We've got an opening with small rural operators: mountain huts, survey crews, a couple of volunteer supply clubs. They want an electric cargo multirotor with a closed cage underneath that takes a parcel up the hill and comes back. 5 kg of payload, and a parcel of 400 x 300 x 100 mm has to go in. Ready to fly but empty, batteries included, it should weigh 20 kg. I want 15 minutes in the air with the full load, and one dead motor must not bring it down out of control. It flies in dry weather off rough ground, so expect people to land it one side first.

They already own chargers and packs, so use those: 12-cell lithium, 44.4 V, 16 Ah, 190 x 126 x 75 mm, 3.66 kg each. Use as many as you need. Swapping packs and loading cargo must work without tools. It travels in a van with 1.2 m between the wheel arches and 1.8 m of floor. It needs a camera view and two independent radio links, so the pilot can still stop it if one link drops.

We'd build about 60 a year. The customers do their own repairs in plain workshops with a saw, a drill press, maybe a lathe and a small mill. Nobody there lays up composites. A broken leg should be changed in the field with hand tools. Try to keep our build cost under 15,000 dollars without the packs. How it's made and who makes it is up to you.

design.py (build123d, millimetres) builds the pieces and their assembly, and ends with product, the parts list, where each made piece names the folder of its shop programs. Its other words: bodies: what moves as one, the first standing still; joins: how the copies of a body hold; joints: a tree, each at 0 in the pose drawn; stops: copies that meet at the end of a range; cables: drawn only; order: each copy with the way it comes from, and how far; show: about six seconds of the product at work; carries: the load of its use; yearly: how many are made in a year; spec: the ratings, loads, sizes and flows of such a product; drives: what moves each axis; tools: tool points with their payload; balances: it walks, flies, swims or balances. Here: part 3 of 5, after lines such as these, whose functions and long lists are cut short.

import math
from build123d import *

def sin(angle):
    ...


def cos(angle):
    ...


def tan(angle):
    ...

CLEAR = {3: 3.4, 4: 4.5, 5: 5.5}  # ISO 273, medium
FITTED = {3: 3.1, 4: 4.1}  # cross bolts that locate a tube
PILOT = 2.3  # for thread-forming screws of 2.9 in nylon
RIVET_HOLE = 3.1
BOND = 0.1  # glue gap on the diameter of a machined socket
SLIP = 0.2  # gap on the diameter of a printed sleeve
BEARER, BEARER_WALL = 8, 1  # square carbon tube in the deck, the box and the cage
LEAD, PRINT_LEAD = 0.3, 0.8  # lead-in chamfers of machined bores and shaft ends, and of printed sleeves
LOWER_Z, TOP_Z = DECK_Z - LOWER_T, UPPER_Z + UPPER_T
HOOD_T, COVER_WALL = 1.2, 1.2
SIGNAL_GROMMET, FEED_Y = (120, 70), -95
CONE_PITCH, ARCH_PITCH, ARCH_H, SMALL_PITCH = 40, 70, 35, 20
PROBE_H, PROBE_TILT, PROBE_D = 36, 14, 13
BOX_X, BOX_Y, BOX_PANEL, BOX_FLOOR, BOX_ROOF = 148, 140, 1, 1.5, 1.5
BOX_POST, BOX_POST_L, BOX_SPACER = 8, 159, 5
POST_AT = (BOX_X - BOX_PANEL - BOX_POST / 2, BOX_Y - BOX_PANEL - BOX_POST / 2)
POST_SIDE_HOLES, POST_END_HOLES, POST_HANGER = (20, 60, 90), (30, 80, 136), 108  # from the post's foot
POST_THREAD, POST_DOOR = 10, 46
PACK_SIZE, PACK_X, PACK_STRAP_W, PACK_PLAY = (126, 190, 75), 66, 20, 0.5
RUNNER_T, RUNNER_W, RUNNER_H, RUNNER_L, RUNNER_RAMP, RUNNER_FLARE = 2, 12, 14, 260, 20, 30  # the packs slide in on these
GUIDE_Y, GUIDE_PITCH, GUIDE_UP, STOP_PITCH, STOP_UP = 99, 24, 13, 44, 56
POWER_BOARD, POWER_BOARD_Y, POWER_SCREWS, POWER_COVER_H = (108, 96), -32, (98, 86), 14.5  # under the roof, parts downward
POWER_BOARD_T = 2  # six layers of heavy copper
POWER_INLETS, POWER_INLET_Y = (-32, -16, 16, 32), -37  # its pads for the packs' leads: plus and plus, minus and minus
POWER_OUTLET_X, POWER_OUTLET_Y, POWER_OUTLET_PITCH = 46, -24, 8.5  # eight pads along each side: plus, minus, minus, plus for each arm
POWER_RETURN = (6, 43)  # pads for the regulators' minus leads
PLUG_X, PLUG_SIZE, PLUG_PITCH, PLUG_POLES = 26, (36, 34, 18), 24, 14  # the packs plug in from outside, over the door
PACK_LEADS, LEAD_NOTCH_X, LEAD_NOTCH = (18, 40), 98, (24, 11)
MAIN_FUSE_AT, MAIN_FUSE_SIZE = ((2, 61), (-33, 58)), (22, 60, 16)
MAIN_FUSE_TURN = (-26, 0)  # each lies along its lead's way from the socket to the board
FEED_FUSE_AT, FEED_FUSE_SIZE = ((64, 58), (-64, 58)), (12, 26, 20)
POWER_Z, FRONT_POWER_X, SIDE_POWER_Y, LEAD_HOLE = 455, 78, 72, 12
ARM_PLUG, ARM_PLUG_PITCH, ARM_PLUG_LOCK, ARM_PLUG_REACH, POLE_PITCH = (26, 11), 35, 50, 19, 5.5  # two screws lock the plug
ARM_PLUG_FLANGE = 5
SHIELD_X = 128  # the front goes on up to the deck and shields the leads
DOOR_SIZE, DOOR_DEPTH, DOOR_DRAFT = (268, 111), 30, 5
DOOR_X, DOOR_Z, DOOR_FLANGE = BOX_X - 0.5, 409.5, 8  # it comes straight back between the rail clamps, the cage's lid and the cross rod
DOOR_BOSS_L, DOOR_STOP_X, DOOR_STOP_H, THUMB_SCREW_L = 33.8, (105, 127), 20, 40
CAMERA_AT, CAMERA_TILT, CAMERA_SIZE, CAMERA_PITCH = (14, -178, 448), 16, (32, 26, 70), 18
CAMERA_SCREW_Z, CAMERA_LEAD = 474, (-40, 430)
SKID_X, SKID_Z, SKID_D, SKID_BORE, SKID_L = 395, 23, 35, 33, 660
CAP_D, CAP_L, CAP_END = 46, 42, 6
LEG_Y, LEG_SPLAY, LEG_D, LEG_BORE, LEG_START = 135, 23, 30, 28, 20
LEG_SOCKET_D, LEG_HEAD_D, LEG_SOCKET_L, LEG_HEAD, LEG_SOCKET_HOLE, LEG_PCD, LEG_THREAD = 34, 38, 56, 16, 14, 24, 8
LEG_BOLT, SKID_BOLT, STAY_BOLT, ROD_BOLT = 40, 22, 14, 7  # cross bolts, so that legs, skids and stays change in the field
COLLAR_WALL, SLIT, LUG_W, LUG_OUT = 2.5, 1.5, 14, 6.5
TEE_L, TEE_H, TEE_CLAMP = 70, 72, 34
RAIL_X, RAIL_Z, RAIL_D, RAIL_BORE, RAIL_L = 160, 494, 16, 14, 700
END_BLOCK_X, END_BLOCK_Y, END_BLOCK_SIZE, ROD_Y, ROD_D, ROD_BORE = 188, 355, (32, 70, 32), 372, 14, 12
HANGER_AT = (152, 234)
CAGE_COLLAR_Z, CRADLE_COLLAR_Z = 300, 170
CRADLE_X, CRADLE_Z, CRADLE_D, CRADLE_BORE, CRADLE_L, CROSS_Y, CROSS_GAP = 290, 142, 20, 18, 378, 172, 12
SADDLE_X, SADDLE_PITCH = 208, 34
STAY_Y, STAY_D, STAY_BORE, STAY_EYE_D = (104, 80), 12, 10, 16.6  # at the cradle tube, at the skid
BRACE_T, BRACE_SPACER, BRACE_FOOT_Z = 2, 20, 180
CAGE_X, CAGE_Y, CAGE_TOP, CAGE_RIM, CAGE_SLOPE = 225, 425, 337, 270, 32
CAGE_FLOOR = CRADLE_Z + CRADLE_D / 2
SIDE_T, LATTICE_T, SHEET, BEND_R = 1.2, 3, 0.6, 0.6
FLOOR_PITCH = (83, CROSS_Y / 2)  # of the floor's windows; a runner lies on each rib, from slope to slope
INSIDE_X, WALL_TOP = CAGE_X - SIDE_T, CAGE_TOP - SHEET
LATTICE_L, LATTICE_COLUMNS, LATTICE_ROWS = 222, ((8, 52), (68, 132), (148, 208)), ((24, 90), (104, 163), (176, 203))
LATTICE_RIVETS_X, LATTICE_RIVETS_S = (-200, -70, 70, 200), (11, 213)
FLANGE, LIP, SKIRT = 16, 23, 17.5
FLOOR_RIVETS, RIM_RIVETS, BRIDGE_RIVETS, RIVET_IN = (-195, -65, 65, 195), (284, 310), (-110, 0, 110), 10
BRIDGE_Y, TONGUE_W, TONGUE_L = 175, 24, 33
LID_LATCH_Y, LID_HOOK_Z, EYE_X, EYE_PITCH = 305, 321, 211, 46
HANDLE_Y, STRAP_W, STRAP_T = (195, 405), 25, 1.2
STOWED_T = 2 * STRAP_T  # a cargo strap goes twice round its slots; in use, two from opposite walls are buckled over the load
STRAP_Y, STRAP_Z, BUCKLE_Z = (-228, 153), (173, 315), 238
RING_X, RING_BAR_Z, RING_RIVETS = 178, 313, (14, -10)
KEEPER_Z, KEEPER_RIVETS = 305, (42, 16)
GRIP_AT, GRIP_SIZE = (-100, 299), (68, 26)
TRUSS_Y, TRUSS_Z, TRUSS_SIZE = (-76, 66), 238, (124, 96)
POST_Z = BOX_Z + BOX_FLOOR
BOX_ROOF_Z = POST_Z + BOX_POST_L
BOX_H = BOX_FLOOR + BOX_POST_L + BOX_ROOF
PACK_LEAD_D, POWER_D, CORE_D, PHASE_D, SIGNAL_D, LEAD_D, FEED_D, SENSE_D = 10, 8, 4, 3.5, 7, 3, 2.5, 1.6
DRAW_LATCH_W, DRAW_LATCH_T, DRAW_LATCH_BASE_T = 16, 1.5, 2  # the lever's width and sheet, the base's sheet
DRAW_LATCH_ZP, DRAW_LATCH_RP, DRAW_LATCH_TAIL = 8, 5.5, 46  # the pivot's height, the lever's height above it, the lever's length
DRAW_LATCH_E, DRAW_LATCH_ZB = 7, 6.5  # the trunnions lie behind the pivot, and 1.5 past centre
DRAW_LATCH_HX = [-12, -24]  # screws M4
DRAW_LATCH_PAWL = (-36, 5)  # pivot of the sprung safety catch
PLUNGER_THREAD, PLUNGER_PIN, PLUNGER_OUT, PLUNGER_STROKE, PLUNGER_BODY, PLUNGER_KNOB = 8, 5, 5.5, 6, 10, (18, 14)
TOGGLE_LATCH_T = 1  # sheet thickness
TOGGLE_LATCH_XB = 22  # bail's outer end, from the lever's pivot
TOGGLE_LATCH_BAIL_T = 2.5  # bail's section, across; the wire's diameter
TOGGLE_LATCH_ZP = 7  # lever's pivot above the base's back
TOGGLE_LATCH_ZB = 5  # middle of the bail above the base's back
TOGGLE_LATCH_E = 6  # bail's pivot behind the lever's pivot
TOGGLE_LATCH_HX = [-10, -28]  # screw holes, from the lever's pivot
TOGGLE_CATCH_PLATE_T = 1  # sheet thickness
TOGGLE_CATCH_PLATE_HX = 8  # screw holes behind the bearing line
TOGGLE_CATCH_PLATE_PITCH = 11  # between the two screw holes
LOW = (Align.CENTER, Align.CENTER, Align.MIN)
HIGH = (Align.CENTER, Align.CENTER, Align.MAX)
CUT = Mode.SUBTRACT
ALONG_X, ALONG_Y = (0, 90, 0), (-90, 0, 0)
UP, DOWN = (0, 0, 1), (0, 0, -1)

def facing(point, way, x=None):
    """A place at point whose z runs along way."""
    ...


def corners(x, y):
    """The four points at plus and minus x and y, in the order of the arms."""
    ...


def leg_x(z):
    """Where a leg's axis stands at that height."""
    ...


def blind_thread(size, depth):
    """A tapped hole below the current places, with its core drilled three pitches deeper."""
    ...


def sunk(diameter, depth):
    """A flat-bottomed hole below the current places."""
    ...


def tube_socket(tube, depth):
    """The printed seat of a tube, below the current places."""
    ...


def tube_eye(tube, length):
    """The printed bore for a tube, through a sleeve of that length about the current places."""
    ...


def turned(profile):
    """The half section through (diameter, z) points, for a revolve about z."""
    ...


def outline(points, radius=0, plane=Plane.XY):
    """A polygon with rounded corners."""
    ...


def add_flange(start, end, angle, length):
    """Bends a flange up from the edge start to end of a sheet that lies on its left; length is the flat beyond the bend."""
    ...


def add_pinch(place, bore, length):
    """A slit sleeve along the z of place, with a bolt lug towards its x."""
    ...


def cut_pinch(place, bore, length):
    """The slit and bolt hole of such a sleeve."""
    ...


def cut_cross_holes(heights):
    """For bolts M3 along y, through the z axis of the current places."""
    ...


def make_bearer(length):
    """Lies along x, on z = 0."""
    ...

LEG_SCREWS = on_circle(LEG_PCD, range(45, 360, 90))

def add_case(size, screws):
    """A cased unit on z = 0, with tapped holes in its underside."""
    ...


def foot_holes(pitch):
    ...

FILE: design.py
def make_cone_antenna():
    with BuildPart() as antenna:
        revolve(turned([(0, 0), (58, 0), (54, 14), (58, 15), (58, 18), (32, 28), (14, 39), (14, 80), (10, 82), (0, 82)]), Axis.Z)
        with Locations(*[facing((x, y, 0), DOWN) for x, y in foot_holes(CONE_PITCH)]):
            sunk(3, 6)
    return antenna.part


def make_stub_antenna():
    with BuildPart() as antenna:
        add_case((SMALL_PITCH + 12, 20, 7), foot_holes(SMALL_PITCH))
        with Locations((0, 0, 7)):
            Cylinder(8, 29, align=LOW)
        fillet(antenna.edges().group_by(Axis.Z)[-1], 2)
    return antenna.part

def make_antenna_arch():
    """Holds the whip clear of the roof."""
    with BuildPart() as arch:
        with BuildSketch(Plane.XZ):
            Ellipse(ARCH_PITCH / 2 + 3, ARCH_H)
            Ellipse(ARCH_PITCH / 2 - 2, ARCH_H - 5, mode=CUT)
            split(bisect_by=Plane.XZ, keep=Keep.BOTTOM)
        extrude(amount=4, both=True)
        with Locations((0, 0, ARCH_H - 5)):
            Cylinder(6, 8, align=LOW)
            Hole(7.2 / 2)
        with Locations(*[facing((x, y, 0), DOWN) for x, y in foot_holes(ARCH_PITCH)]):
            Cylinder(4.5, 11, align=HIGH)
            sunk(PILOT, 9)
    return arch.part


def make_whip_antenna():
    with BuildPart() as antenna:
        revolve(turned([(0, -8), (7, -8), (7, 0), (11, 0), (11, 42), (8, 44), (0, 44)]), Axis.Z)
    return antenna.part


PROBE_IN_POST = Pos(0, 0, PROBE_H) * Rot(90 - PROBE_TILT, 0, 0)


def make_probe_post():
    with BuildPart() as post:
        with BuildSketch():
            SlotCenterToCenter(SMALL_PITCH, 9)
        extrude(amount=10)
        Cylinder(4.5, PROBE_H, align=LOW)
        with Locations(PROBE_IN_POST):
            Cylinder(PROBE_D / 2 + 2.5, 30)
            tube_eye(PROBE_D, 30)
        Cylinder(LEAD_D / 2 + 1, PROBE_H, align=LOW, mode=CUT)
        with Locations(*[facing((x, y, 0), DOWN) for x, y in foot_holes(SMALL_PITCH)]):
            sunk(PILOT, 9)
    return post.part


def make_airspeed_probe():
    with BuildPart() as probe:
        revolve(turned([(0, -45), (PROBE_D, -45), (PROBE_D, 46), (9, 52), (3, 52), (3, 40), (0, 40)]), Axis.Z)
    return probe.part


# Battery box
BOX_POSTS = corners(*POST_AT)
BOX_INSIDE = (2 * (BOX_X - BOX_PANEL), 2 * (BOX_Y - BOX_PANEL))
PACKS_X = PACK_X + PACK_SIZE[0] / 2
GUIDE_SCREWS = [side * GUIDE_Y + y for side in (-1, 1) for y in (-GUIDE_PITCH / 2, GUIDE_PITCH / 2)]
STOP_SCREWS = [side * PACK_X + x for side in (-1, 1) for x in (-STOP_PITCH / 2, STOP_PITCH / 2)]
CAMERA_SCREWS = [CAMERA_AT[0] + x for x in (-CAMERA_PITCH / 2, CAMERA_PITCH / 2)]
POWER_BOARD_AT = Pos(0, POWER_BOARD_Y, BOX_ROOF_Z - BOX_SPACER) * Rot(180, 0, 0)
POWER_HOLES = corners(POWER_SCREWS[0] / 2, POWER_SCREWS[1] / 2)
POWER_ROOF_HOLES = [(x, POWER_BOARD_Y + y) for x, y in POWER_HOLES]
POWER_OUTLETS = [POWER_OUTLET_Y + n * POWER_OUTLET_PITCH for n in range(8)]
PLUG_Y = BOX_Y - PLUG_SIZE[1] / 2
PLUG_SCREWS = [(side * PLUG_X + x, PLUG_Y) for side in (1, -1) for x in (-PLUG_PITCH / 2, PLUG_PITCH / 2)]
FUSES = {"Main fuse": ([Pos(*at, BOX_ROOF_Z) * Rot(0, 0, turn) for at, turn in zip(MAIN_FUSE_AT, MAIN_FUSE_TURN)], MAIN_FUSE_SIZE),
         "Feed fuse": ([Pos(*at, BOX_ROOF_Z) for at in FEED_FUSE_AT], FEED_FUSE_SIZE)}
ARM_SOCKET_HOLES = foot_holes(ARM_PLUG_PITCH) + foot_holes(ARM_PLUG_LOCK)


def fuse_holes(size):
    return [(0, side * (size[1] / 2 - 5)) for side in (-1, 1)]


FUSE_SCREWS = [tuple((place * Pos(*hole)).position)[:2] for places, size in FUSES.values() for place in places for hole in fuse_holes(size)]


def cut_socket_window():
    """The window and screw holes of an arm's socket, at the current places of a sketch."""
    RectangleRounded(ARM_PLUG[0] + 0.6, ARM_PLUG[1] + 0.6, 2, mode=CUT)
    with Locations(*ARM_SOCKET_HOLES):
        Circle(CLEAR[3] / 2, mode=CUT)


def make_box_post():
    with BuildPart() as post:
        Box(BOX_POST, BOX_POST, BOX_POST_L, align=LOW)
        with Locations(facing((0, 0, 0), DOWN), (0, 0, BOX_POST_L)):
            blind_thread(4, POST_THREAD)
        with Locations(*[Location((0, 0, z), ALONG_X) for z in POST_SIDE_HOLES], *[Location((0, 0, z), ALONG_Y) for z in POST_END_HOLES]):
            Hole(3 / 2)
        with Locations(Location((0, 0, POST_HANGER), ALONG_X), Location((0, 0, POST_DOOR), ALONG_Y)):
            Hole(4 / 2)
    return post.part


def make_box_floor():
    """Bonded between the walls; two bearers on it carry the runners, and the straps pull beside them."""
    with BuildPart() as floor:
        with BuildSketch():
            Rectangle(*BOX_INSIDE)
            with Locations(*BOX_POSTS):
                Circle(CLEAR[4] / 2, mode=CUT)
            with GridLocations(PACK_X, 82, 4, 2):
                RectangleRounded(58, 74, 6, mode=CUT)
            with GridLocations(0, 228, 1, 2):
                RectangleRounded(90, 28, 6, mode=CUT)
            with Locations(*corners(101, 114)):
                RectangleRounded(28, 28, 6, mode=CUT)
            with Locations(*corners(PACK_X, (PACK_SIZE[1] + STRAP_T) / 2)):
                SlotOverall(PACK_STRAP_W + 4, 3.4, mode=CUT)
        extrude(amount=BOX_FLOOR)
    return floor.part


def make_box_roof():
    with BuildPart() as roof:
        with BuildSketch():
            Rectangle(*BOX_INSIDE)
            with Locations(*BOX_POSTS):
                Circle(CLEAR[4] / 2, mode=CUT)
            with Locations(*POWER_ROOF_HOLES, *PLUG_SCREWS, *FUSE_SCREWS):
                Circle(CLEAR[3] / 2, mode=CUT)
            with Locations((0, FEED_Y)):
                Circle(LEAD_HOLE / 2, mode=CUT)
        extrude(amount=BOX_ROOF)
    return roof.part


def make_box_side():
    """x runs along the aircraft, y up from the foot of the posts."""
    with BuildPart() as side:
        with BuildSketch():
            with Locations((0, BOX_H / 2 - BOX_FLOOR)):
                Rectangle(BOX_INSIDE[1], BOX_H)
            with GridLocations(2 * POST_AT[1], 0, 2, 1):
                with Locations(*[(0, z) for z in POST_SIDE_HOLES]):
                    Circle(CLEAR[3] / 2, mode=CUT)
                with Locations((0, POST_HANGER)):
                    Circle(CLEAR[4] / 2, mode=CUT)
            with Locations(*[(y, GUIDE_UP) for y in GUIDE_SCREWS]):
                Circle(CLEAR[3] / 2, mode=CUT)
            with Locations((SIDE_POWER_Y, POWER_Z - POST_Z)):
                cut_socket_window()
        extrude(amount=BOX_PANEL)
    return side.part


def make_box_front():
    with BuildPart() as front:
        with BuildSketch():
            half = [(BOX_X, -BOX_FLOOR), (BOX_X, BOX_H - BOX_FLOOR), (SHIELD_X, LOWER_Z - POST_Z - 2)]
            Polygon(*half, *[(-x, z) for x, z in half[::-1]], align=None)
            with Locations(*[(side * POST_AT[0], z) for side in (-1, 1) for z in POST_END_HOLES], *[(x, STOP_UP) for x in STOP_SCREWS],
                           *[(x, CAMERA_SCREW_Z - POST_Z) for x in CAMERA_SCREWS]):
                Circle(CLEAR[3] / 2, mode=CUT)
            with Locations(*[(side * FRONT_POWER_X, POWER_Z - POST_Z) for side in (-1, 1)]):
                cut_socket_window()
            with Locations((CAMERA_LEAD[0], CAMERA_LEAD[1] - POST_Z)):
                Circle(LEAD_HOLE / 2, mode=CUT)
        extrude(amount=BOX_PANEL)
    return front.part


DOOR_TOP = DOOR_Z + DOOR_SIZE[1] / 2 + DOOR_FLANGE


def make_box_header():
    """Closes the rear over the door, with notches for the packs' sockets and leads; y is up from the foot of the posts."""
    low, top = DOOR_TOP + 0.5 - POST_Z, BOX_H - BOX_FLOOR
    with BuildPart() as header:
        with BuildSketch():
            with Locations((0, low)):
                Rectangle(2 * BOX_X, top - low, align=(Align.CENTER, Align.MIN))
                with GridLocations(2 * LEAD_NOTCH_X, 0, 2, 1):
                    RectangleRounded(LEAD_NOTCH[0], 2 * LEAD_NOTCH[1], 5, mode=CUT)
            with Locations((-PLUG_X, top), (PLUG_X, top)):
                RectangleRounded(PLUG_SIZE[0] + 2, 2 * (PLUG_SIZE[2] + BOX_ROOF + 1), 2, mode=CUT)
            with Locations(*[(side * POST_AT[0], POST_END_HOLES[-1]) for side in (-1, 1)]):
                Circle(CLEAR[3] / 2, mode=CUT)
        extrude(amount=BOX_PANEL)
    return header.part


def add_runner(left, right):
    """A sole along y that lies on the bearers, with a ramp down to the floor at each end."""
    end = RUNNER_L / 2
    under = [(-end, -BEARER), (RUNNER_RAMP - end, 0), (end - RUNNER_RAMP, 0), (end, -BEARER)]
    extrude(outline(under + [(y, z + RUNNER_T) for y, z in under[::-1]], plane=Plane.YZ.offset(left)), amount=right - left, dir=(1, 0, 0))


def make_pack_guide():
    """Runner and flank along the right wall, about the middle of the bearers' tops; the flank flares out to the posts."""
    face, wall, end, mouth = PACKS_X + PACK_PLAY, BOX_X - BOX_PANEL, RUNNER_L / 2, POST_AT[0] - BOX_POST / 2
    flank = [(mouth, -end), (face, RUNNER_FLARE - end), (face, end - RUNNER_FLARE), (mouth, end)]
    bosses = [facing((wall, y, GUIDE_UP - BEARER), (1, 0, 0)) for y in GUIDE_SCREWS]
    with BuildPart() as guide:
        with Locations(*bosses):
            Cylinder(3.5, wall - face, align=HIGH)
        extrude(outline(flank + [(0, end), (0, -end)]), amount=RUNNER_H, both=True, mode=CUT)
        extrude(outline(flank + [(x + RUNNER_T, y) for x, y in flank[::-1]]), amount=RUNNER_H, dir=UP)
        add_runner(face - RUNNER_W, face + RUNNER_T)
        with Locations(*bosses):
            sunk(PILOT, 10)
    return guide.part


def make_pack_divider():
    """The runner between the packs, with a hollow fin that is pointed at both ends."""
    half, end = PACK_X - PACK_SIZE[0] / 2 - PACK_PLAY, RUNNER_L / 2 - RUNNER_RAMP
    side = [(0.6, -end), (half, RUNNER_RAMP - end), (half, end - RUNNER_RAMP), (0.6, end)]
    with BuildPart() as divider:
        add_runner(-half - RUNNER_W, half + RUNNER_W)
        extrude(outline(side + [(-x, y) for x, y in side[::-1]]), amount=RUNNER_H, dir=UP)
        with Locations((0, 0, RUNNER_T)):
            Box(2 * (half - COVER_WALL), 2 * (end - RUNNER_RAMP), RUNNER_H, align=LOW, mode=CUT)
    return divider.part


def make_pack_stop():
    """Two pads that stand out from the front wall; the pack's strap passes between them."""
    depth = BOX_Y - BOX_PANEL - PACK_SIZE[1] / 2
    with BuildPart() as stop:
        with GridLocations(STOP_PITCH, 0, 2, 1):
            Cylinder(3.5, depth, align=LOW)
            with Locations((0, 0, depth)):
                Cylinder(9, 2.5, align=HIGH)
        Box(STOP_PITCH, 1.6, depth - 4, align=LOW)
        with Locations(*[facing((x, y, 0), DOWN) for x, y in foot_holes(STOP_PITCH)]):
            sunk(PILOT, 10)
    return stop.part


def door_wall(z):
    """The outside of the door's side wall, so far out from the posts."""
    return DOOR_SIZE[0] / 2 - (z - COVER_WALL) * tan(DOOR_DRAFT)


def make_door_stop():
    """Bonded in a corner of the door, beside its screw; it reaches forward to the back of a pack."""
    (inner, outer), pad, floor, gap = DOOR_STOP_X, PACK_SIZE[1] / 2 + PACK_PLAY + BOX_PANEL - BOX_Y, DOOR_DEPTH - COVER_WALL, COVER_WALL + 0.2
    plan = outline([(inner, pad), (outer, pad), (door_wall(0) - gap, 0), (door_wall(floor - 4) - gap, floor - 4), (outer, floor), (inner, floor)], plane=Plane.XZ)
    with BuildPart() as stop:
        extrude(plan, amount=DOOR_STOP_H / 2, both=True)
        extrude(offset(plan, -1.4, mode=Mode.PRIVATE), amount=DOOR_STOP_H, both=True, mode=CUT)
        extrude(plan, amount=0.7, both=True)
    return stop.part


RETAINER_Z, RETAINER_T = 10, 1


def make_door_boss():
    """Bonded on the door's flange and side wall; it holds a thumb screw captive, with its head clear of the pan."""
    top = COVER_WALL + DOOR_BOSS_L
    with BuildPart() as boss:
        extrude(outline([(door_wall(COVER_WALL) + 0.3, COVER_WALL), (DOOR_X, COVER_WALL), (DOOR_X, top), (POST_AT[0] - 5, top), (door_wall(DOOR_DEPTH - 5) + 0.3, DOOR_DEPTH - 5)],
                        plane=Plane.XZ), amount=6, both=True)
        with Locations((POST_AT[0], 0, top)):
            sunk(CLEAR[4], DOOR_BOSS_L)
        with Locations((POST_AT[0] + 2, 0, RETAINER_Z - 1)):
            Box(13, 9, 10, align=LOW, mode=CUT)  # the retaining washer rides in here
    return boss.part


def make_battery_pack():
    with BuildPart() as pack:
        Box(*PACK_SIZE, align=LOW)
        fillet(pack.edges().filter_by(Axis.Y), 4)
    return pack.part


def make_strap(width, height, breadth, thick=STRAP_T):
    """A closed loop of webbing about a rectangle of width by height that stands on z = 0."""
    with BuildPart() as strap:
        with BuildSketch(Plane.XZ):
            with Locations((0, height / 2)):
                RectangleRounded(width + 2 * thick, height + 2 * thick, thick)
                Rectangle(width, height, mode=CUT)
        extrude(amount=breadth / 2, both=True)
    return strap.part


def make_power_board():
    with BuildPart() as board:
        with BuildSketch():
            RectangleRounded(*POWER_BOARD, 3)
            with Locations(*POWER_HOLES):
                Circle(3.2 / 2, mode=CUT)
        extrude(amount=POWER_BOARD_T)
    return board.part


def make_power_cover():
    """Shuts the board in against the roof; the leads leave through notches."""
    width, length = (size + 1 for size in POWER_BOARD)
    notches = [((x, -length / 2), PACK_LEAD_D) for x in POWER_INLETS] + [((side * POWER_RETURN[0], length / 2), FEED_D) for side in (-1, 1)] + [
        ((side * width / 2, y), CORE_D) for side in (-1, 1) for y in POWER_OUTLETS]
    with BuildPart() as cover:
        with BuildSketch(Plane.XY.offset(-BOX_SPACER)):
            RectangleRounded(width + 2 * COVER_WALL, length + 2 * COVER_WALL, 3.5 + COVER_WALL)
        extrude(amount=BOX_SPACER + POWER_COVER_H)
        with BuildSketch(Plane.XY.offset(-BOX_SPACER)):
            RectangleRounded(width, length, 3.5)
        extrude(amount=BOX_SPACER + POWER_COVER_H - COVER_WALL, mode=CUT)
        for (x, y), lead in notches:
            with Locations((x, y, -BOX_SPACER)):
                Box(lead + 1, lead + 1, BOX_SPACER + POWER_BOARD_T + lead + 0.5, align=LOW, mode=CUT)
        with Locations(*[facing((x, y, POWER_BOARD_T), DOWN) for x, y in POWER_HOLES]):
            Cylinder(3.5, POWER_COVER_H - POWER_BOARD_T, align=HIGH)
            sunk(PILOT, 10)
    return cover.part


PACK_PLUG_KEY, PACK_PLUG_L = [(-14, -4), (14, -4), (14, -11), (10, -15), (-14, -15)], 18


def make_pack_socket():
    """Hangs from the box's roof, with its keyed mouth to the rear; plus lies on the square side."""
    with BuildPart() as socket:
        Box(*PLUG_SIZE, align=HIGH)
        with Locations(*foot_holes(PLUG_PITCH)):
            sunk(3, 6)
        extrude(outline(PACK_PLUG_KEY, plane=Plane.XZ.offset(-PLUG_SIZE[1] / 2)), amount=10, dir=(0, -1, 0), mode=CUT)
    return socket.part


def make_pack_plug():
    with BuildPart() as plug:
        extrude(outline(PACK_PLUG_KEY, plane=Plane.XZ.offset(-PLUG_SIZE[1] / 2)), amount=10, dir=(0, -1, 0))
        with Locations((0, (PLUG_SIZE[1] + PACK_PLUG_L) / 2, -2)):
            Box(32, PACK_PLUG_L, PLUG_SIZE[2] - 3, align=HIGH)
            Box(10, PACK_PLUG_L - 4, 2, align=LOW)  # button of its latch
    return plug.part


def make_fuse_holder(size):
    """Hangs from the box's roof, with a terminal at each end."""
    with BuildPart() as holder:
        Box(*size, align=HIGH)
        chamfer(holder.edges().group_by(Axis.Z)[0], 2)
        with Locations(*fuse_holes(size)):
            sunk(3, 6)
    return holder.part


ARM_PLUG_KEY = [(-11.5, -4), (11.5, -4), (11.5, 1), (8.5, 4), (-11.5, 4)]


def make_arm_socket():
    """Its flange lies behind the wall, whose outer face is z = 0."""
    with BuildPart() as socket:
        with BuildSketch(Plane.XY.offset(2)):
            RectangleRounded(*ARM_PLUG, 2)
        extrude(amount=-ARM_PLUG_REACH - 2)
        with BuildSketch(Plane.XY.offset(-BOX_PANEL)):
            SlotOverall(ARM_PLUG_LOCK + 10, ARM_PLUG[1] + 4)
            with Locations(*ARM_SOCKET_HOLES):
                Circle(3 / 2, mode=CUT)
        extrude(amount=-6)
        extrude(outline(ARM_PLUG_KEY, plane=Plane.XY.offset(2)), amount=9, dir=DOWN, mode=CUT)
    return socket.part


def make_arm_plug():
    with BuildPart() as plug:
        with BuildSketch(Plane.XY.offset(2)):
            RectangleRounded(*ARM_PLUG, 2)
        extrude(amount=ARM_PLUG_REACH - 2)
        extrude(outline(ARM_PLUG_KEY, plane=Plane.XY.offset(2)), amount=9, dir=DOWN)
        with BuildSketch(Plane.XY.offset(2)):
            SlotOverall(ARM_PLUG_LOCK + 8, 8)
        extrude(amount=ARM_PLUG_FLANGE - 2)
        with Locations(*foot_holes(ARM_PLUG_LOCK)):
            Cylinder(4, 2, align=LOW)
            Hole(CLEAR[3] / 2)
    return plug.part


CAMERA_LEAN = Rot(CAMERA_TILT, 0, 0)


def make_camera_bracket():
    """Its origin is the middle of the camera's top face."""
    back, up = -BOX_Y - CAMERA_AT[1], CAMERA_SCREW_Z - CAMERA_AT[2]
    front = (-13 * cos(CAMERA_TILT), -13 * sin(CAMERA_TILT))
    with BuildPart() as bracket:
        section = [front, (back, back * tan(CAMERA_TILT)), (back, up + 6), (back - 10, up + 6), (back - 10, (back - 10) * tan(CAMERA_TILT) + 3 / cos(CAMERA_TILT)),
                   (front[0] - 3 * sin(CAMERA_TILT), front[1] + 3 * cos(CAMERA_TILT))]
        extrude(outline(section, plane=Plane.YZ), amount=CAMERA_PITCH / 2 + 5, both=True)
        with Locations(CAMERA_LEAN * Pos(0, 0, 3)), Locations(*foot_holes(CAMERA_PITCH)):
            sunk(CLEAR[3], 3)
        with Locations(*[facing((x, back, up), (0, 1, 0)) for x, _ in foot_holes(CAMERA_PITCH)]):
            sunk(PILOT, 10)
    return bracket.part


def make_camera():
    width, depth, height = CAMERA_SIZE
    with BuildPart() as camera:
        Box(width, depth, height, align=HIGH)
        fillet(camera.edges().filter_by(Axis.Y).group_by(Axis.Z)[0], 12)
        chamfer(camera.faces().sort_by(Axis.Y)[0].edges(), 3)
        with Locations(facing((0, -depth / 2, 16 - height), (0, -cos(CAMERA_TILT), sin(CAMERA_TILT)))):  # the lens looks level, over the cage
            Cylinder(10, 12)
            with Locations((0, 0, 6)):
                sunk(14, 2)
        with Locations(*foot_holes(CAMERA_PITCH)):
            sunk(3, 6)
    return camera.part


# Landing gear; each fitting is drawn for the right side, and those that hold a leg about the leg's axis
LEG_LEAN = Rot(0, -LEG_SPLAY, 0)
SKID_TURN = Rot(*ALONG_Y) * Rot(0, 0, 90)
LEG_L = (LOWER_Z - SKID_Z) / cos(LEG_SPLAY) - LEG_HEAD - LEG_START
LEG_SOCKET_OUTSIDE = [(LEG_SOCKET_D - 2 * LEAD, -LEG_SOCKET_L), (LEG_SOCKET_D, LEAD - LEG_SOCKET_L), (LEG_SOCKET_D, -LEG_HEAD - 4), (LEG_HEAD_D, -LEG_HEAD - 2),
                      (LEG_HEAD_D, 9)]
LEG_SOCKET_BORE = [(LEG_D + BOND + 2 * LEAD, -LEG_SOCKET_L), (LEG_D + BOND, LEAD - LEG_SOCKET_L), (LEG_D + BOND, -LEG_HEAD), (LEG_SOCKET_HOLE, -LEG_HEAD)]
RAIL_PINCH, COLLAR_PINCH = LEG_LEAN, LEG_LEAN * Rot(0, 0, 90)
TEE_PINCH, CRADLE_PINCH = LEG_LEAN * Pos(0, 0, TEE_H - TEE_CLAMP / 2) * Rot(0, 0, 180), facing((0, 0, 0), (0, 1, 0), DOWN)
BRACE_X = CAGE_X + BRACE_SPACER
STAY_HEAD, STAY_FOOT = Vector(CRADLE_X, STAY_Y[0], CRADLE_Z), Vector(SKID_X, STAY_Y[1], SKID_Z)
STAY_WAY = (STAY_FOOT - STAY_HEAD).normalized()
STAY_GAPS = (CRADLE_D / 2 + 4, SKID_D / 2 + 4)
STAY_ACROSS = STAY_WAY.cross(Vector(0, -1, 0)).normalized()
STAY_L = (STAY_FOOT - STAY_HEAD).length - sum(STAY_GAPS)


def make_leg_socket():
    """About the leg's axis; its top is cut to lie flat under the deck."""
    deck = Rot(0, LEG_SPLAY, 0)
    with BuildPart() as socket:
        revolve(turned(LEG_SOCKET_OUTSIDE + [(LEG_SOCKET_HOLE, LEG_SOCKET_OUTSIDE[-1][1])] + LEG_SOCKET_BORE[::-1]), Axis.Z)
        split(bisect_by=Plane(deck), keep=Keep.BOTTOM)
        with Locations(deck), Locations(*LEG_SCREWS):
            blind_thread(4, LEG_THREAD)
        cut_cross_holes([-LEG_BOLT])
    return socket.part


def make_rail_clamp():
    """Grips the leg, and carries the rail and a corner of the battery box."""
    rail, box, bolt = RAIL_X - leg_x(RAIL_Z), BOX_X - leg_x(RAIL_Z), POST_Z + POST_HANGER - RAIL_Z
    with BuildPart() as clamp:
        add_pinch(RAIL_PINCH, LEG_D, 60)
        with Locations(Location((rail, 0, 0), ALONG_Y)):
            Cylinder(RAIL_D / 2 + COLLAR_WALL, 26)
        extrude(outline([(box + 2, -34), (0, -18), (-10, 12), (rail, 8), (box + 2, 0)], plane=Plane.XZ), amount=2.5, both=True)
        with Locations((box + 2, 0, 0)):
            Box(4, 16, 8 - bolt, align=HIGH)
        with Locations(RAIL_PINCH):
            tube_eye(LEG_D, 60)
        cut_pinch(RAIL_PINCH, LEG_D, 60)
        with Locations(Location((rail, 0, 0), ALONG_Y)):
            tube_eye(RAIL_D, 26)
        with Locations(facing((box + 4, 0, bolt), (1, 0, 0))):
            sunk(CLEAR[4], 4)
    return clamp.part


def make_cage_collar():
    pad = BRACE_X + BRACE_T - leg_x(CAGE_COLLAR_Z)
    with BuildPart() as collar:
        add_pinch(COLLAR_PINCH, LEG_D, 54)
        with Locations(facing((pad, 0, 0), (-1, 0, 0))):
            Cylinder(7, -pad, align=HIGH)
            sunk(5, 8)  # for a heat-set insert M4
        with Locations(COLLAR_PINCH):
            tube_eye(LEG_D, 54)
        cut_pinch(COLLAR_PINCH, LEG_D, 54)
    return collar.part


def make_cradle_collar():
    x, z = CRADLE_X - leg_x(CRADLE_COLLAR_Z), CRADLE_Z - CRADLE_COLLAR_Z
    with BuildPart() as collar:
        add_pinch(COLLAR_PINCH, LEG_D, 46)
        with Locations(Location((x, 0, z), ALONG_Y)):
            Cylinder(CRADLE_D / 2 + COLLAR_WALL, 28)
        extrude(outline([(x, z - 11), (-6, -24), (0, 0), (-14, 2), (x - 3, z + 11)], plane=Plane.XZ), amount=4, both=True)
        with Locations(COLLAR_PINCH):
            Hole((LEG_D + SLIP) / 2)
            tube_eye(LEG_D, 46)
        cut_pinch(COLLAR_PINCH, LEG_D, 46)
        with Locations(Location((x, 0, z), ALONG_Y)):
            tube_eye(CRADLE_D, 28)
    return collar.part


def make_skid_tee():
    with BuildPart() as tee:
        Cylinder(SKID_D / 2 + 2, TEE_L, rotation=ALONG_Y)
        with Locations(*[Location((0, y, 0), ALONG_Y) for y in (4 - TEE_L / 2, TEE_L / 2 - 4)]):
            Cylinder(SKID_D / 2 + 3.5, 8)
        with Locations(LEG_LEAN):
            Cylinder(LEG_D / 2 + COLLAR_WALL, TEE_H, align=LOW)
        add_pinch(TEE_PINCH, LEG_D, TEE_CLAMP)
        with Locations(LEG_LEAN * Pos(0, 0, TEE_H)):
            tube_socket(LEG_D, TEE_H - LEG_START)
        cut_pinch(TEE_PINCH, LEG_D, TEE_CLAMP)
        with Locations(Rot(*ALONG_Y)):
            tube_eye(SKID_D, TEE_L)
        with Locations(SKID_TURN):
            cut_cross_holes([SKID_BOLT])
    return tee.part


def make_skid_cap():
    with BuildPart() as cap:
        revolve(turned([(0, 0), (SKID_D - 0.5, 0), (SKID_D - 0.5, CAP_END - CAP_L), (CAP_D - 3, CAP_END - CAP_L), (CAP_D, CAP_END + 3 - CAP_L), (CAP_D, CAP_END - 3),
                        (CAP_D - 6, CAP_END), (26, CAP_END), (24, CAP_END - 1), (0, CAP_END - 1)]), Axis.Z)
    return cap.part


def make_cradle_tee():
    with BuildPart() as tee:
        add_pinch(CRADLE_PINCH, CRADLE_D, 34)
        with Locations(*[Location((0, y, 0), ALONG_Y) for y in (-14.5, 14.5)]):
            Cylinder(CRADLE_D / 2 + 6, 5)
        with Locations(facing((0, 0, 0), (-1, 0, 0))):
            Cylinder(CRADLE_D / 2 + 2, 42, align=LOW)
            with Locations((0, 0, 42)):
                tube_socket(CRADLE_D, 42 - CROSS_GAP)
        with Locations(CRADLE_PINCH):
            tube_eye(CRADLE_D, 34)
        cut_pinch(CRADLE_PINCH, CRADLE_D, 34)
    return tee.part


def make_saddle():
    """Presses a cross tube against the cage's floor."""
    half, r = SADDLE_PITCH / 2 + 6, CRADLE_D / 2
    with BuildPart() as saddle:
        with BuildSketch(Plane.YZ):
            Polygon((-half, 0), (-half, -8), (-4, -28), (4, -28), (half, -8), (half, 0), align=None)
            SlotCenterToCenter(2 * r, 2 * r, rotation=90, mode=CUT)
        extrude(amount=6, both=True)
        with GridLocations(0, SADDLE_PITCH, 1, 2):
            sunk(PILOT, 10)
    return saddle.part


def stay_eye(tube, way, gap):
    with BuildPart() as eye:
        Cylinder(tube / 2 + COLLAR_WALL, 22, rotation=ALONG_Y)
        with Locations(facing((0, 0, 0), way)):
            Cylinder(STAY_EYE_D / 2, gap + 28, align=LOW)
            with Locations((0, 0, gap + 28)):
                tube_socket(STAY_D, 28)
        with Locations(Rot(*ALONG_Y)):
            Hole((tube + SLIP) / 2)
            tube_eye(tube, 22)
    return eye.part


def make_stay_head():
    with BuildPart() as head:
        add(stay_eye(CRADLE_D, STAY_WAY, STAY_GAPS[0]))
        with Locations(facing((0, 0, 0), STAY_WAY, STAY_ACROSS)):
            cut_cross_holes([STAY_GAPS[0] + STAY_BOLT])
    return head.part


def make_stay_foot():
    return stay_eye(SKID_D, -STAY_WAY, STAY_GAPS[1])


BRACE_BOLTS = [(-LEG_Y, CAGE_COLLAR_Z), (LEG_Y, CAGE_COLLAR_Z), (0, BRACE_FOOT_Z)]


def make_leg_brace():
    """Ties two legs to the cage's side; x runs along the aircraft, y is the height."""
    top, z = CAGE_COLLAR_Z + 26, CAGE_COLLAR_Z
    with BuildPart() as brace:
        with BuildSketch() as plate:
            Polygon((-LEG_Y - 14, z - 12), (-LEG_Y + 12, z - 12), (-LEG_Y + 22, top - 14), (LEG_Y - 26, top - 14), (LEG_Y - 16, z - 22), (-14, BRACE_FOOT_Z + 8),
                    (-14, BRACE_FOOT_Z - 10), (40, BRACE_FOOT_Z - 10), (LEG_Y + 14, z - 24), (LEG_Y + 14, top), (-LEG_Y - 14, top), align=None)
            fillet(plate.vertices(), 6)
            with Locations((-62, z - 6)):
                Circle(31)  # guard disc
            with Locations(*BRACE_BOLTS):
                Circle(CLEAR[4] / 2, mode=CUT)
        extrude(amount=BRACE_T)
    return brace.part


def make_rail_hanger():
    """Steadies the rail from the lower deck."""
    x, up = HANGER_AT[0] - RAIL_X, LOWER_Z - RAIL_Z
    with BuildPart() as hanger:
        Cylinder(RAIL_D / 2 + COLLAR_WALL, 14, rotation=ALONG_Y)
        with Locations((x, 0, up)):
            Cylinder(4.5, up - 4, align=HIGH)
            sunk(PILOT, 10)
        with Locations(Rot(*ALONG_Y)):
            tube_eye(RAIL_D, 14)
    return hanger.part


def make_rail_end_block():
    """Bumper on a rail's end, which takes the cross rod; its origin is the end of the rail."""
    x, y = END_BLOCK_X - RAIL_X, END_BLOCK_Y - RAIL_L / 2
    width, length, height = END_BLOCK_SIZE
    with BuildPart() as block:
        with Locations((x, y, 0)):
            Box(width, length, height)
        fillet(block.edges(), 3)
        with Locations((x, y - 2, 0)):
            Box(width - 3, length + 1, height - 3, mode=CUT)
        with Locations(facing((0, 2, 0), (0, 1, 0))):
            Cylinder(RAIL_D / 2 + 2, 28, align=HIGH)
        with Locations(((x - width / 2 + 1) / 2 + 3, -12, 0)):
            Box(x - width / 2 - 5, 28, 8)
        with Locations(facing((x - width / 2, ROD_Y - RAIL_L / 2, 0), (-1, 0, 0))):
            Cylinder(ROD_D / 2 + 2, 14, align=LOW)
            with Locations((0, 0, 14)):
                tube_socket(ROD_D, 14)
        with Locations(facing((0, -26, 0), (0, -1, 0))):
            tube_socket(RAIL_D, 26)
        with Locations((x - width / 2 - ROD_BOLT, ROD_Y - RAIL_L / 2, 0)):
            Cylinder(FITTED[3] / 2, ROD_D + 5, mode=CUT)
    return block.part


# Cage
BIG_R = BEND_R + SHEET
SLOPE_RUN = (CAGE_RIM - CAGE_FLOOR) / tan(CAGE_SLOPE)
FLOOR_Y = CAGE_Y - SLOPE_RUN - LATTICE_T / sin(CAGE_SLOPE) - BIG_R * tan(CAGE_SLOPE / 2)  # where the lips start to bend
RIM_H = WALL_TOP - CAGE_RIM - LATTICE_T / cos(CAGE_SLOPE) - BIG_R * tan(45 - CAGE_SLOPE / 2)
LID_Y = CAGE_Y + BEND_R  # inside the skirt
FRONT_LATTICE = facing((0, -CAGE_Y, CAGE_RIM), (0, sin(CAGE_SLOPE), cos(CAGE_SLOPE)), (1, 0, 0))
FRONT_RIM = facing((0, -CAGE_Y, WALL_TOP), (0, 1, 0), (1, 0, 0))
FRONT_LID = facing((0, 0, CAGE_TOP), DOWN, (1, 0, 0))
HALVES = (Rot(0, 0, 0), Rot(0, 0, 180))  # front and rear, or right and left
LID_LATCH_REACH = TOGGLE_LATCH_XB - TOGGLE_LATCH_BAIL_T
LID_PIVOT_Z = LID_HOOK_Z - LID_LATCH_REACH


def sided(x, first, last, length):
    """Two flanges at right angles on the sides of a sheet, from y = first to last."""
    return [((x, first), (x, last), 90, length - BIG_R), ((-x, last), (-x, first), 90, length - BIG_R)]


FLOOR_FLANGES = sided(INSIDE_X - BIG_R, 6 - FLOOR_Y, FLOOR_Y - 6, FLANGE) + [((side * (INSIDE_X - 8), side * FLOOR_Y), (-side * (INSIDE_X - 8), side * FLOOR_Y),
                                                                              CAGE_SLOPE, LIP) for side in (1, -1)]
RIM_FLANGES = sided(INSIDE_X - BIG_R, 0, RIM_H - 3, FLANGE) + [((INSIDE_X - 8, RIM_H), (8 - INSIDE_X, RIM_H), 90 - CAGE_SLOPE, LIP)]
BRIDGE_FLANGES = sided(CAGE_X - BEND_R, -BRIDGE_Y, BRIDGE_Y, SKIRT)
LID_FLANGES = sided(CAGE_X, BRIDGE_Y + 1, CAGE_Y - 0.5, SKIRT) + [((CAGE_X - 0.5, CAGE_Y), (0.5 - CAGE_X, CAGE_Y), 90, SKIRT - BIG_R)]

# Rivets of the front half, and all those of the bridge, with their heads outward
FLOOR_RIVET_AT = [facing((side * CAGE_X, y, CAGE_FLOOR + RIVET_IN), (side, 0, 0)) for side in (1, -1) for y in FLOOR_RIVETS if y < 0]
RIM_RIVET_AT = [facing((side * CAGE_X, RIVET_IN - CAGE_Y, z), (side, 0, 0)) for side in (1, -1) for z in RIM_RIVETS]
LATTICE_RIVET_AT = [FRONT_LATTICE * facing((x, s, 0), DOWN) for s in LATTICE_RIVETS_S for x in LATTICE_RIVETS_X]
BRIDGE_RIVET_AT = [facing((side * (CAGE_X + SHEET), y, CAGE_TOP - RIVET_IN), (side, 0, 0)) for side in (1, -1) for y in BRIDGE_RIVETS]
KEEPER_RIVET_AT = [facing((x, -CAGE_Y - 2, KEEPER_Z + z), (0, -1, 0)) for x, z in corners(KEEPER_RIVETS[0] / 2, KEEPER_RIVETS[1] / 2)]
RING_RIVET_AT = [facing((side * RING_X + x, -CAGE_Y - 1, RING_BAR_Z + RING_RIVETS[1]), (0, -1, 0)) for side in (1, -1) for x, _ in foot_holes(RING_RIVETS[0])]
LID_LATCH_AT = [facing((side * CAGE_X, -LID_LATCH_Y, LID_PIVOT_Z), (side, 0, 0), UP) for side in (1, -1)]
LID_CATCH_AT = [latch * Pos(LID_LATCH_REACH, 0, BIG_R) for latch in LID_LATCH_AT]

CATCH_RIVET_AT = [catch * Pos(TOGGLE_CATCH_PLATE_HX, y, TOGGLE_CATCH_PLATE_T) for catch in LID_CATCH_AT for y, _ in foot_holes(TOGGLE_CATCH_PLATE_PITCH)]
EYE_RIVET_AT = [Pos(side * EYE_X, y - LID_LATCH_Y, CAGE_TOP + 1) for side in (1, -1) for y, _ in foot_holes(EYE_PITCH)]
HANDLE_RIVET_AT = [Pos(0, -y, CAGE_TOP + STRAP_T) for y in HANDLE_Y]


def both_halves(places):
    return [half * place for half in HALVES for place in places]


def cut_rivet_holes(own_place, rivets):
    """Holes for the rivets that pass through the piece which stands at own_place."""
    with Locations(*[own_place.inverse() * rivet for rivet in rivets]):
        Cylinder(RIVET_HOLE / 2, 14, mode=CUT)


def make_cage_floor():
    with BuildPart() as floor:
        with BuildSketch():
            Rectangle(2 * (INSIDE_X - BIG_R), 2 * FLOOR_Y)
            with GridLocations(*FLOOR_PITCH, 5, 4):
                RectangleRounded(69, 70, 6, mode=CUT)
            with GridLocations(FLOOR_PITCH[0], 2 * CROSS_Y + 56, 5, 2):
                RectangleRounded(69, 36, 6, mode=CUT)
            with Locations(*corners(SADDLE_X, CROSS_Y)), GridLocations(0, SADDLE_PITCH, 1, 2):
                Circle(CLEAR[3] / 2, mode=CUT)
        extrude(amount=SHEET)
        for flange in FLOOR_FLANGES:
            add_flange(*flange)
        cut_rivet_holes(Pos(0, 0, CAGE_FLOOR), both_halves(FLOOR_RIVET_AT + LATTICE_RIVET_AT[len(LATTICE_RIVETS_X):]))
    return floor.part


CAGE_BEARER_L = 2 * (FLOOR_Y + BEARER / tan(CAGE_SLOPE))


def make_cage_bearer():
    """A runner over both cross tubes, mitred to the slopes so that a load slides on without a step."""
    with BuildPart() as runner:
        add(make_bearer(CAGE_BEARER_L))
        extrude(outline([(-FLOOR_Y, 0), (FLOOR_Y, 0), (CAGE_BEARER_L / 2, BEARER), (-CAGE_BEARER_L / 2, BEARER)], plane=Plane.XZ), amount=BEARER, both=True, mode=Mode.INTERSECT)
    return runner.part


def make_cage_rim():
    with BuildPart() as rim:
        with BuildSketch():
            Rectangle(2 * (INSIDE_X - BIG_R), RIM_H, align=(Align.CENTER, Align.MIN))
            with Locations((GRIP_AT[0], WALL_TOP - GRIP_AT[1])):
                RectangleRounded(*GRIP_SIZE, 7, mode=CUT)  # hand hole
        extrude(amount=SHEET)
        for flange in RIM_FLANGES:
            add_flange(*flange)
        cut_rivet_holes(FRONT_RIM, RIM_RIVET_AT + LATTICE_RIVET_AT[:len(LATTICE_RIVETS_X)] + KEEPER_RIVET_AT + RING_RIVET_AT)
    return rim.part


def make_cage_bridge():
    """The fixed middle of the cage's top, which hangs under the battery box."""
    with BuildPart() as bridge:
        with BuildSketch():
            Rectangle(2 * (CAGE_X - BEND_R), 2 * BRIDGE_Y)
            RectangleRounded(2 * POST_AT[0] - 14, 2 * POST_AT[1] - 14, 20, mode=CUT)
            with Locations(*BOX_POSTS):
                Circle(CLEAR[4] / 2, mode=CUT)
        extrude(amount=SHEET)
        for flange in BRIDGE_FLANGES:
            add_flange(*flange)
        cut_rivet_holes(FRONT_LID, BRIDGE_RIVET_AT)
    return bridge.part


def make_cage_lid():
    with BuildPart() as lid:
        with BuildSketch():
            with Locations((0, BRIDGE_Y + 1)):
                Rectangle(2 * CAGE_X, CAGE_Y - BRIDGE_Y - 1, align=(Align.CENTER, Align.MIN))
        extrude(amount=SHEET)
        for flange in LID_FLANGES:
            add_flange(*flange)
        with BuildSketch(Plane.XZ.offset(-LID_Y)) as tongue:
            with Locations((0, SKIRT)):
                Rectangle(TONGUE_W, TONGUE_L - SKIRT, align=(Align.CENTER, Align.MIN))
            chamfer(tongue.vertices().group_by(Axis.Y)[-1], 4)
        extrude(amount=-SHEET)
        cut_rivet_holes(FRONT_LID, CATCH_RIVET_AT + EYE_RIVET_AT + HANDLE_RIVET_AT)
    return lid.part


def make_cage_lattice():
    with BuildPart() as lattice:
        with BuildSketch():
            Rectangle(2 * INSIDE_X - 0.4, LATTICE_L, align=(Align.CENTER, Align.MIN))
            for left, right in LATTICE_COLUMNS:
                for top, bottom in LATTICE_ROWS:
                    with Locations((0, (top + bottom) / 2)), GridLocations(left + right, 0, 2, 1):
                        RectangleRounded(right - left, bottom - top, 3.5, mode=CUT)
        extrude(amount=LATTICE_T)
        cut_rivet_holes(FRONT_LATTICE, LATTICE_RIVET_AT)
    return lattice.part


RIGHT_SIDE = facing((INSIDE_X, 0, 0), (1, 0, 0), (0, 1, 0))


def make_cage_side():
    """x runs along the aircraft, y is the height."""
    width, height = TRUSS_SIZE[0] / 2, TRUSS_SIZE[1] / 2
    with BuildPart() as side:
        with BuildSketch():
            half = [(CAGE_Y - SLOPE_RUN, CAGE_FLOOR), (CAGE_Y, CAGE_RIM), (CAGE_Y, WALL_TOP), (BRIDGE_Y + 8, WALL_TOP), (BRIDGE_Y + 1, WALL_TOP - BEND_R)]
            Polygon(*half, *[(-y, z) for y, z in half[::-1]], align=None)
            with Locations((-LID_LATCH_Y, WALL_TOP), (LID_LATCH_Y, WALL_TOP)):
                RectangleRounded(22, 24, 3, mode=CUT)  # room for the rivets of the lid's catch plates
            with Locations(*[(y, TRUSS_Z) for y in TRUSS_Y]), PolarLocations(0, 2):
                add(outline([(0, 9), (width - 6, height), (6 - width, height)], 6), mode=CUT)
                add(outline([(12, 0), (width, 10 - height), (width, height - 10)], 6), mode=CUT)
            with Locations(*[(y, z) for y in STRAP_Y for z in (STRAP_Z[0] - STOWED_T / 2, STRAP_Z[1] + STOWED_T / 2)]):
                SlotOverall(STRAP_W + 4, 3.4, mode=CUT)
            with Locations((CAGE_Y - 36, 301)):
                RectangleRounded(34, 32, 3, mode=CUT)  # hand hole
            with Locations((283, 246), (-392, 276)):
                SlotOverall(24, 8, rotation=90, mode=CUT)  # lashing slots
            with Locations(*[(side * LID_LATCH_Y, LID_PIVOT_Z + x) for side in (-1, 1) for x in TOGGLE_LATCH_HX]):
                SlotCenterToCenter(2, CLEAR[3], rotation=90, mode=CUT)  # the pull of the latches is set in these
            with Locations((-375, 284)):
                Circle(5, mode=CUT)
            with Locations(*BRACE_BOLTS):
                Circle(CLEAR[4] / 2, mode=CUT)
        extrude(amount=SIDE_T)
        cut_rivet_holes(RIGHT_SIDE, [r for r in both_halves(FLOOR_RIVET_AT + RIM_RIVET_AT) + BRIDGE_RIVET_AT if r.position.X > 0])
    return side.part


def make_lid_keeper():
    """Takes the lid's tongue; z points out from the rim."""
    room, skirt = BIG_R + 0.2, CAGE_TOP - SKIRT - KEEPER_Z - 0.5
    with BuildPart() as keeper:
        with BuildSketch():
            RectangleRounded(KEEPER_RIVETS[0] + 11, 2 * skirt, 4)
        extrude(amount=2)
        with BuildSketch():
            with Locations((0, 5)):
                RectangleRounded(TONGUE_W + 9, 2 * skirt + 10, 3)
        extrude(amount=6)
        chamfer(keeper.edges().group_by(Axis.Z)[-1], 1)
        with Locations((0, skirt + 20, 0)):
            Box(60, 40, room, align=LOW, mode=CUT)
        with Locations((0, 15, 0)):
            Box(TONGUE_W + 0.5, 40, room, align=LOW, mode=CUT)
        with GridLocations(*KEEPER_RIVETS, 2, 2):
            Hole(RIVET_HOLE / 2)
    return keeper.part


RING_WIRE = 4


def make_lashing_ring():
    """Hangs from its bar, which runs along x."""
    with BuildPart() as ring:
        with BuildLine() as path:
            FilletPolyline((21, -22), (21, 0), (-21, 0), (-21, -22), radius=6)
            CenterArc((0, -22), 21, 180, 180)
        with BuildSketch(Plane.YZ):
            Circle(RING_WIRE / 2)
        sweep(path=path.wire())
    return ring.part


def make_ring_clip():
    r = RING_WIRE / 2 + 0.1
    with BuildPart() as clip:
        with BuildSketch(Plane.YZ):
            with Locations((0, r + 1)):
                Circle(r + 1)
            Polygon((0, 0), (0, 2), (-4, 2), (-5, 1), (-15, 1), (-15, 0), align=None)
            with Locations((0, r + 1)):
                Circle(r, mode=CUT)
        extrude(amount=13, both=True)
        with Locations(*[(x, RING_RIVETS[1]) for x, _ in foot_holes(RING_RIVETS[0])]):
            Hole(RIVET_HOLE / 2)
    return clip.part


def make_lid_eye():
    with BuildPart() as eye:
        with BuildSketch():
            SlotCenterToCenter(EYE_PITCH, 11, rotation=90)
            with GridLocations(0, EYE_PITCH, 1, 2):
                Circle(RIVET_HOLE / 2, mode=CUT)
        extrude(amount=1)
        with BuildLine(Plane.YZ) as path:
            FilletPolyline((-14, 0.5), (-12, 23), (12, 23), (14, 0.5), radius=6)
        with BuildSketch(Plane(origin=path.wire() @ 0, z_dir=path.wire() % 0)):
            Circle(RING_WIRE / 2)
        sweep(path=path.wire())
    return eye.part


def make_lid_handle():
    half = (HANDLE_Y[1] - HANDLE_Y[0]) / 2
    under = [(-half - 10, 0), (12 - half, 0), (45 - half, 6), (half - 45, 6), (half - 12, 0), (half + 10, 0)]
    with BuildPart() as handle:
        extrude(outline(under + [(y, z + STRAP_T) for y, z in under[::-1]], plane=Plane.YZ), amount=STRAP_W / 2, both=True)
        with GridLocations(0, 2 * half, 1, 2):
            Hole(RIVET_HOLE / 2)
    return handle.part


def make_buckle():
    """z points out from the cage's side; the strap runs along y."""
    with BuildPart() as buckle:
        with BuildSketch():
            RectangleRounded(STRAP_W + 6, 26, 4)
        extrude(amount=16)
        chamfer(buckle.edges().group_by(Axis.Z)[-1], 3)
        Box(STRAP_W, 30, STOWED_T, align=LOW, mode=CUT)
    return buckle.part


# Assembly: where each copy stands, what it moves with, and the order in which it goes in
PLACES, BODIES, JOINS, JOINTS, STOPS, DRIVES, GROUPS = {}, {"frame": []}, [], [], [], [], []
HERE, FLIP = Location(), Rot(180, 0, 0)
RIGHT, LEFT, REAR, FRONT = (1, 0, 0), (-1, 0, 0), (0, 1, 0), (0, -1, 0)
ARM_NAMES = ("front right", "rear right", "rear left", "front left")
LEVER_OPEN, BAIL_OPEN, PAWL_OPEN = 130, 145, 30


def point(place, local=(0, 0, 0)):
    return [round(v, 3) for v in (place * Pos(*local)).position]


def direction(place, local=UP):
    return tuple(round(v, 6) for v in (place * Pos(*local)).position - place.position)


def at_height(z, points, way=UP):
    return [facing((x, y, z), way, RIGHT) for x, y in points]


def placed(name, piece):
    return [place * piece for place in PLACES[name]]


class Bench:
    """The steps that build one group; places and ways are given in the group's own frame."""

    def __init__(self, frame=HERE, body="frame"):
        self.frame, self.body, self.steps = frame, body, []

    def copy(self, name, place, body=None):
        PLACES.setdefault(name, []).append(self.frame * place)
        copy = f"{name}-{len(PLACES[name])}"
        BODIES.setdefault(body or self.body, []).append(copy)
        return copy

    def step(self, copies, way, travel, **words):
        move = {"path": [direction(self.frame, leg) for leg in way]} if isinstance(way, list) else {"from": direction(self.frame, way), "travel": travel}
        self.steps.append({"put": copies, **(move if self.steps else {}), **words})

    def put(self, name, place=HERE, way=UP, travel=60, body=None, **joins):
        """One copy, with its joins to what is there already."""
        copy = self.copy(name, place, body)
        self.step([copy], way, travel)
        join(copy, **joins)
        return copy

    def fix(self, name, places, travel=30, body=None):
        """Screws, nuts and rivets, each of which comes along its own axis."""
        copies, steps = [self.copy(name, place, body) for place in places], {}
        for copy, place in zip(copies, places):
            steps.setdefault(direction(place), []).append(copy)
        for way, together in steps.items():
            self.step(together, way, travel)
        return copies

    def bolt(self, size, length, places, grip):
        self.fix(f"Cap screw M{size}x{length}", places, length + 10)
        self.fix(f"Lock nut M{size}", [place * Pos(0, 0, -grip) * FLIP for place in places], 12)

    def cross_bolt(self, length, place, grip):
        """M3 through the place, with its head towards -y."""
        self.bolt(3, length, [place * facing((0, -grip / 2, 0), FRONT)], grip)

    def pinch(self, place, bore):
        self.bolt(3, 20, [place * facing((bore / 2 + LUG_OUT, -LUG_W / 2, 0), FRONT)], LUG_W)

    def wind(self, name, place, how="threaded", **joins):
        copy = self.copy(name, place)
        self.steps.append({"put": [copy], "in_place": how})
        join(copy, **joins)
        return copy

    def within(self, frame, body="frame"):
        """The same steps, with places given in another frame."""
        bench = Bench(frame, body)
        bench.steps = self.steps
        return bench

    def take(self, name, group, way=UP, travel=100):
        GROUPS.append(name)
        name = f"{name} {GROUPS.count(name)}"
        self.steps.append({"group": name, "steps": group.steps})
        self.step([f"@{name}"], way, travel)


def join(copy, **joins):
    for kind, others in joins.items():
        JOINS.extend([copy, other, kind] for other in ([others] if isinstance(others, str) else others))


def hinge(name, on, place, axis=UP, **words):
    JOINTS.append({"name": name, "type": "hinge", "on": on, "moves": name, "at": point(place), "axis": direction(place, axis), **words})


def latch_joints(bench, name, place, pivot, trunnion, grip, shuts, **first):
    """The lever and the bail of a latch; the bail has all its swing once the catch is away."""
    lever, bail = f"{name} lever", f"{name} bail"
    hinge(lever, bench.body, bench.frame * place * pivot, REAR, range=[0, LEVER_OPEN], after={bail: LEVER_OPEN, **first}, holds_by=grip)
    hinge(bail, lever, bench.frame * place * trunnion, FRONT, range=[0, BAIL_OPEN], after={**shuts, lever: 0}, holds_by=grip)
    return {lever: LEVER_OPEN, bail: BAIL_OPEN, **first}


def screw_latch(bench, parts, place, screw, holes, sheet):
    """Hooks a latch over its catch and fastens it under its lever."""
    bench.step(parts, [direction(place, (3, 0, 0)), direction(place, (0, 0, 25))], 0)
    bench.fix(screw, [place * Pos(x, 0, sheet) for x in holes], 20)
    bench.steps[-1]["aside"] = {part: direction(bench.frame * place, (50, 0, 14)) for part in parts[1:3]}


def fit_lid_latch(bench, name, place, catch, shuts):
    parts = [bench.copy("Lid latch base", place), *[bench.copy(f"Lid latch {part}", place, f"{name} {part}") for part in ("lever", "bail")]]
    screw_latch(bench, parts, place, "Button screw M3x8", TOGGLE_LATCH_HX, TOGGLE_LATCH_T)
    return latch_joints(bench, name, place, Pos(0, 0, TOGGLE_LATCH_ZP), Pos(-TOGGLE_LATCH_E, 0, TOGGLE_LATCH_ZB), [parts[2], catch], shuts)


def fit_arm_latch(bench, name, place, catch, unlocked):
    pawl = f"{name} pawl"
    parts = [bench.copy("Arm latch base", place), *[bench.copy(f"Arm latch {part}", place, f"{name} {part}") for part in ("lever", "bail", "pawl")]]
    screw_latch(bench, parts, place, "Button screw M4x8", DRAW_LATCH_HX, DRAW_LATCH_BASE_T)
    hinge(pawl, name, bench.frame * place * Pos(DRAW_LATCH_PAWL[0], 0, DRAW_LATCH_PAWL[1]), REAR, range=[0, PAWL_OPEN], holds_by=[parts[3], parts[0]])
    return latch_joints(bench, name, place, Pos(0, 0, DRAW_LATCH_ZP), Pos(-DRAW_LATCH_E, 0, DRAW_LATCH_ZB), [parts[2], catch], {**unlocked, name: 30}, **{pawl: PAWL_OPEN})


def fit_plunger(bench, name, place):
    parts = [bench.copy("Plunger body", place), bench.copy("Plunger pin", place, name)]
    bench.step(parts, direction(place), 25)
    JOINTS.append({"name": name, "type": "slide", "on": bench.body, "moves": name, "at": point(place), "axis": direction(place), "range": [0, PLUNGER_STROKE], "holds_by": parts})
    STOPS.extend({"joint": name, "at": end, "between": parts[::-1]} for end in (0, PLUNGER_STROKE))
    return {name: PLUNGER_STROKE}


def build_cage():
    cage = Bench()
    floor = cage.put("Cage floor", Pos(0, 0, CAGE_FLOOR))
    for rib in range(4):
        cage.put("Cage bearer", Pos((rib - 1.5) * FLOOR_PITCH[0], 0, CAGE_FLOOR + SHEET) * Rot(0, 0, 90), glue=floor)
    sides = [cage.put("Cage side", half * RIGHT_SIDE, direction(half, RIGHT)) for half in HALVES]
    cage.fix("Rivet 3x1.8", both_halves(FLOOR_RIVET_AT))
    for half, wall in zip(HALVES, sides):
        ahead = direction(half, FRONT)
        cage.put("Cage rim", half * FRONT_RIM, ahead)
        cage.fix("Rivet 3x1.8", [half * rivet for rivet in RIM_RIVET_AT])
        cage.put("Cage lattice", half * FRONT_LATTICE, direction(half * FRONT_LATTICE, DOWN))
        cage.fix("Rivet 3x3.6", [half * rivet for rivet in LATTICE_RIVET_AT])
        cage.put("Lid keeper", half * facing((0, -CAGE_Y, KEEPER_Z), FRONT, RIGHT), ahead)
        cage.fix("Rivet 3x2.6", [half * rivet for rivet in KEEPER_RIVET_AT])
        for side in (1, -1):
            clip = half * facing((side * RING_X, -CAGE_Y, RING_BAR_Z), FRONT, RIGHT)
            parts = [cage.copy("Ring clip", clip), cage.copy("Lashing ring", clip * Pos(0, 0, RING_WIRE / 2 + 1.1))]
            cage.step(parts, ahead, 40)
        cage.fix("Rivet 3x1.6", [half * rivet for rivet in RING_RIVET_AT])
        for y in STRAP_Y:
            cage.wind("Cargo strap", half * Pos(CAGE_X - SIDE_T / 2, y, STRAP_Z[0]), tie=wall)  # as stowed
            cage.put("Buckle", half * facing((CAGE_X, y, BUCKLE_Z), RIGHT, REAR), direction(half, RIGHT), 30)
    return cage


ARM_SOCKETS = [facing((sx * FRONT_POWER_X, -BOX_Y, POWER_Z), FRONT, RIGHT) if sy < 0 else facing((sx * BOX_X, SIDE_POWER_Y, POWER_Z), (sx, 0, 0), (0, sx, 0))
               for sx, sy in corners(1, 1)]
PLUGS = [Pos(side * PLUG_X, PLUG_Y, BOX_ROOF_Z) for side in (1, -1)]


def fit_socket(wall, place):
    """It hangs on the roof's harness, and is screwed to the wall as that is offered up."""
    wall.put("Arm socket", place, direction(place, DOWN), 30)
    wall.fix("Button screw M3x6", [place * Pos(x, y, 0) for x, y in foot_holes(ARM_PLUG_PITCH)])


def build_roof():
    """The whole harness is soldered on the bench, before its board is screwed on."""
    roof, top = Bench(), BOX_ROOF_Z + BOX_ROOF
    roof.put("Box roof", Pos(0, 0, BOX_ROOF_Z))
    roof.fix("Spacer M4x5", at_height(BOX_ROOF_Z, POWER_ROOF_HOLES, DOWN))
    roof.put("Power board", POWER_BOARD_AT, DOWN)
    roof.put("Power cover", POWER_BOARD_AT, DOWN)
    roof.fix("Long forming screw", at_height(top, POWER_ROOF_HOLES))
    for place in PLUGS:
        roof.put("Pack socket", place, DOWN)
    for name, (places, _) in FUSES.items():
        for place in places:
            roof.put(name, place, DOWN)
    roof.fix("Button screw M3x6", at_height(top, PLUG_SCREWS + FUSE_SCREWS))
    roof.fix("Roof grommet", [Pos(0, FEED_Y, top)])
    return roof
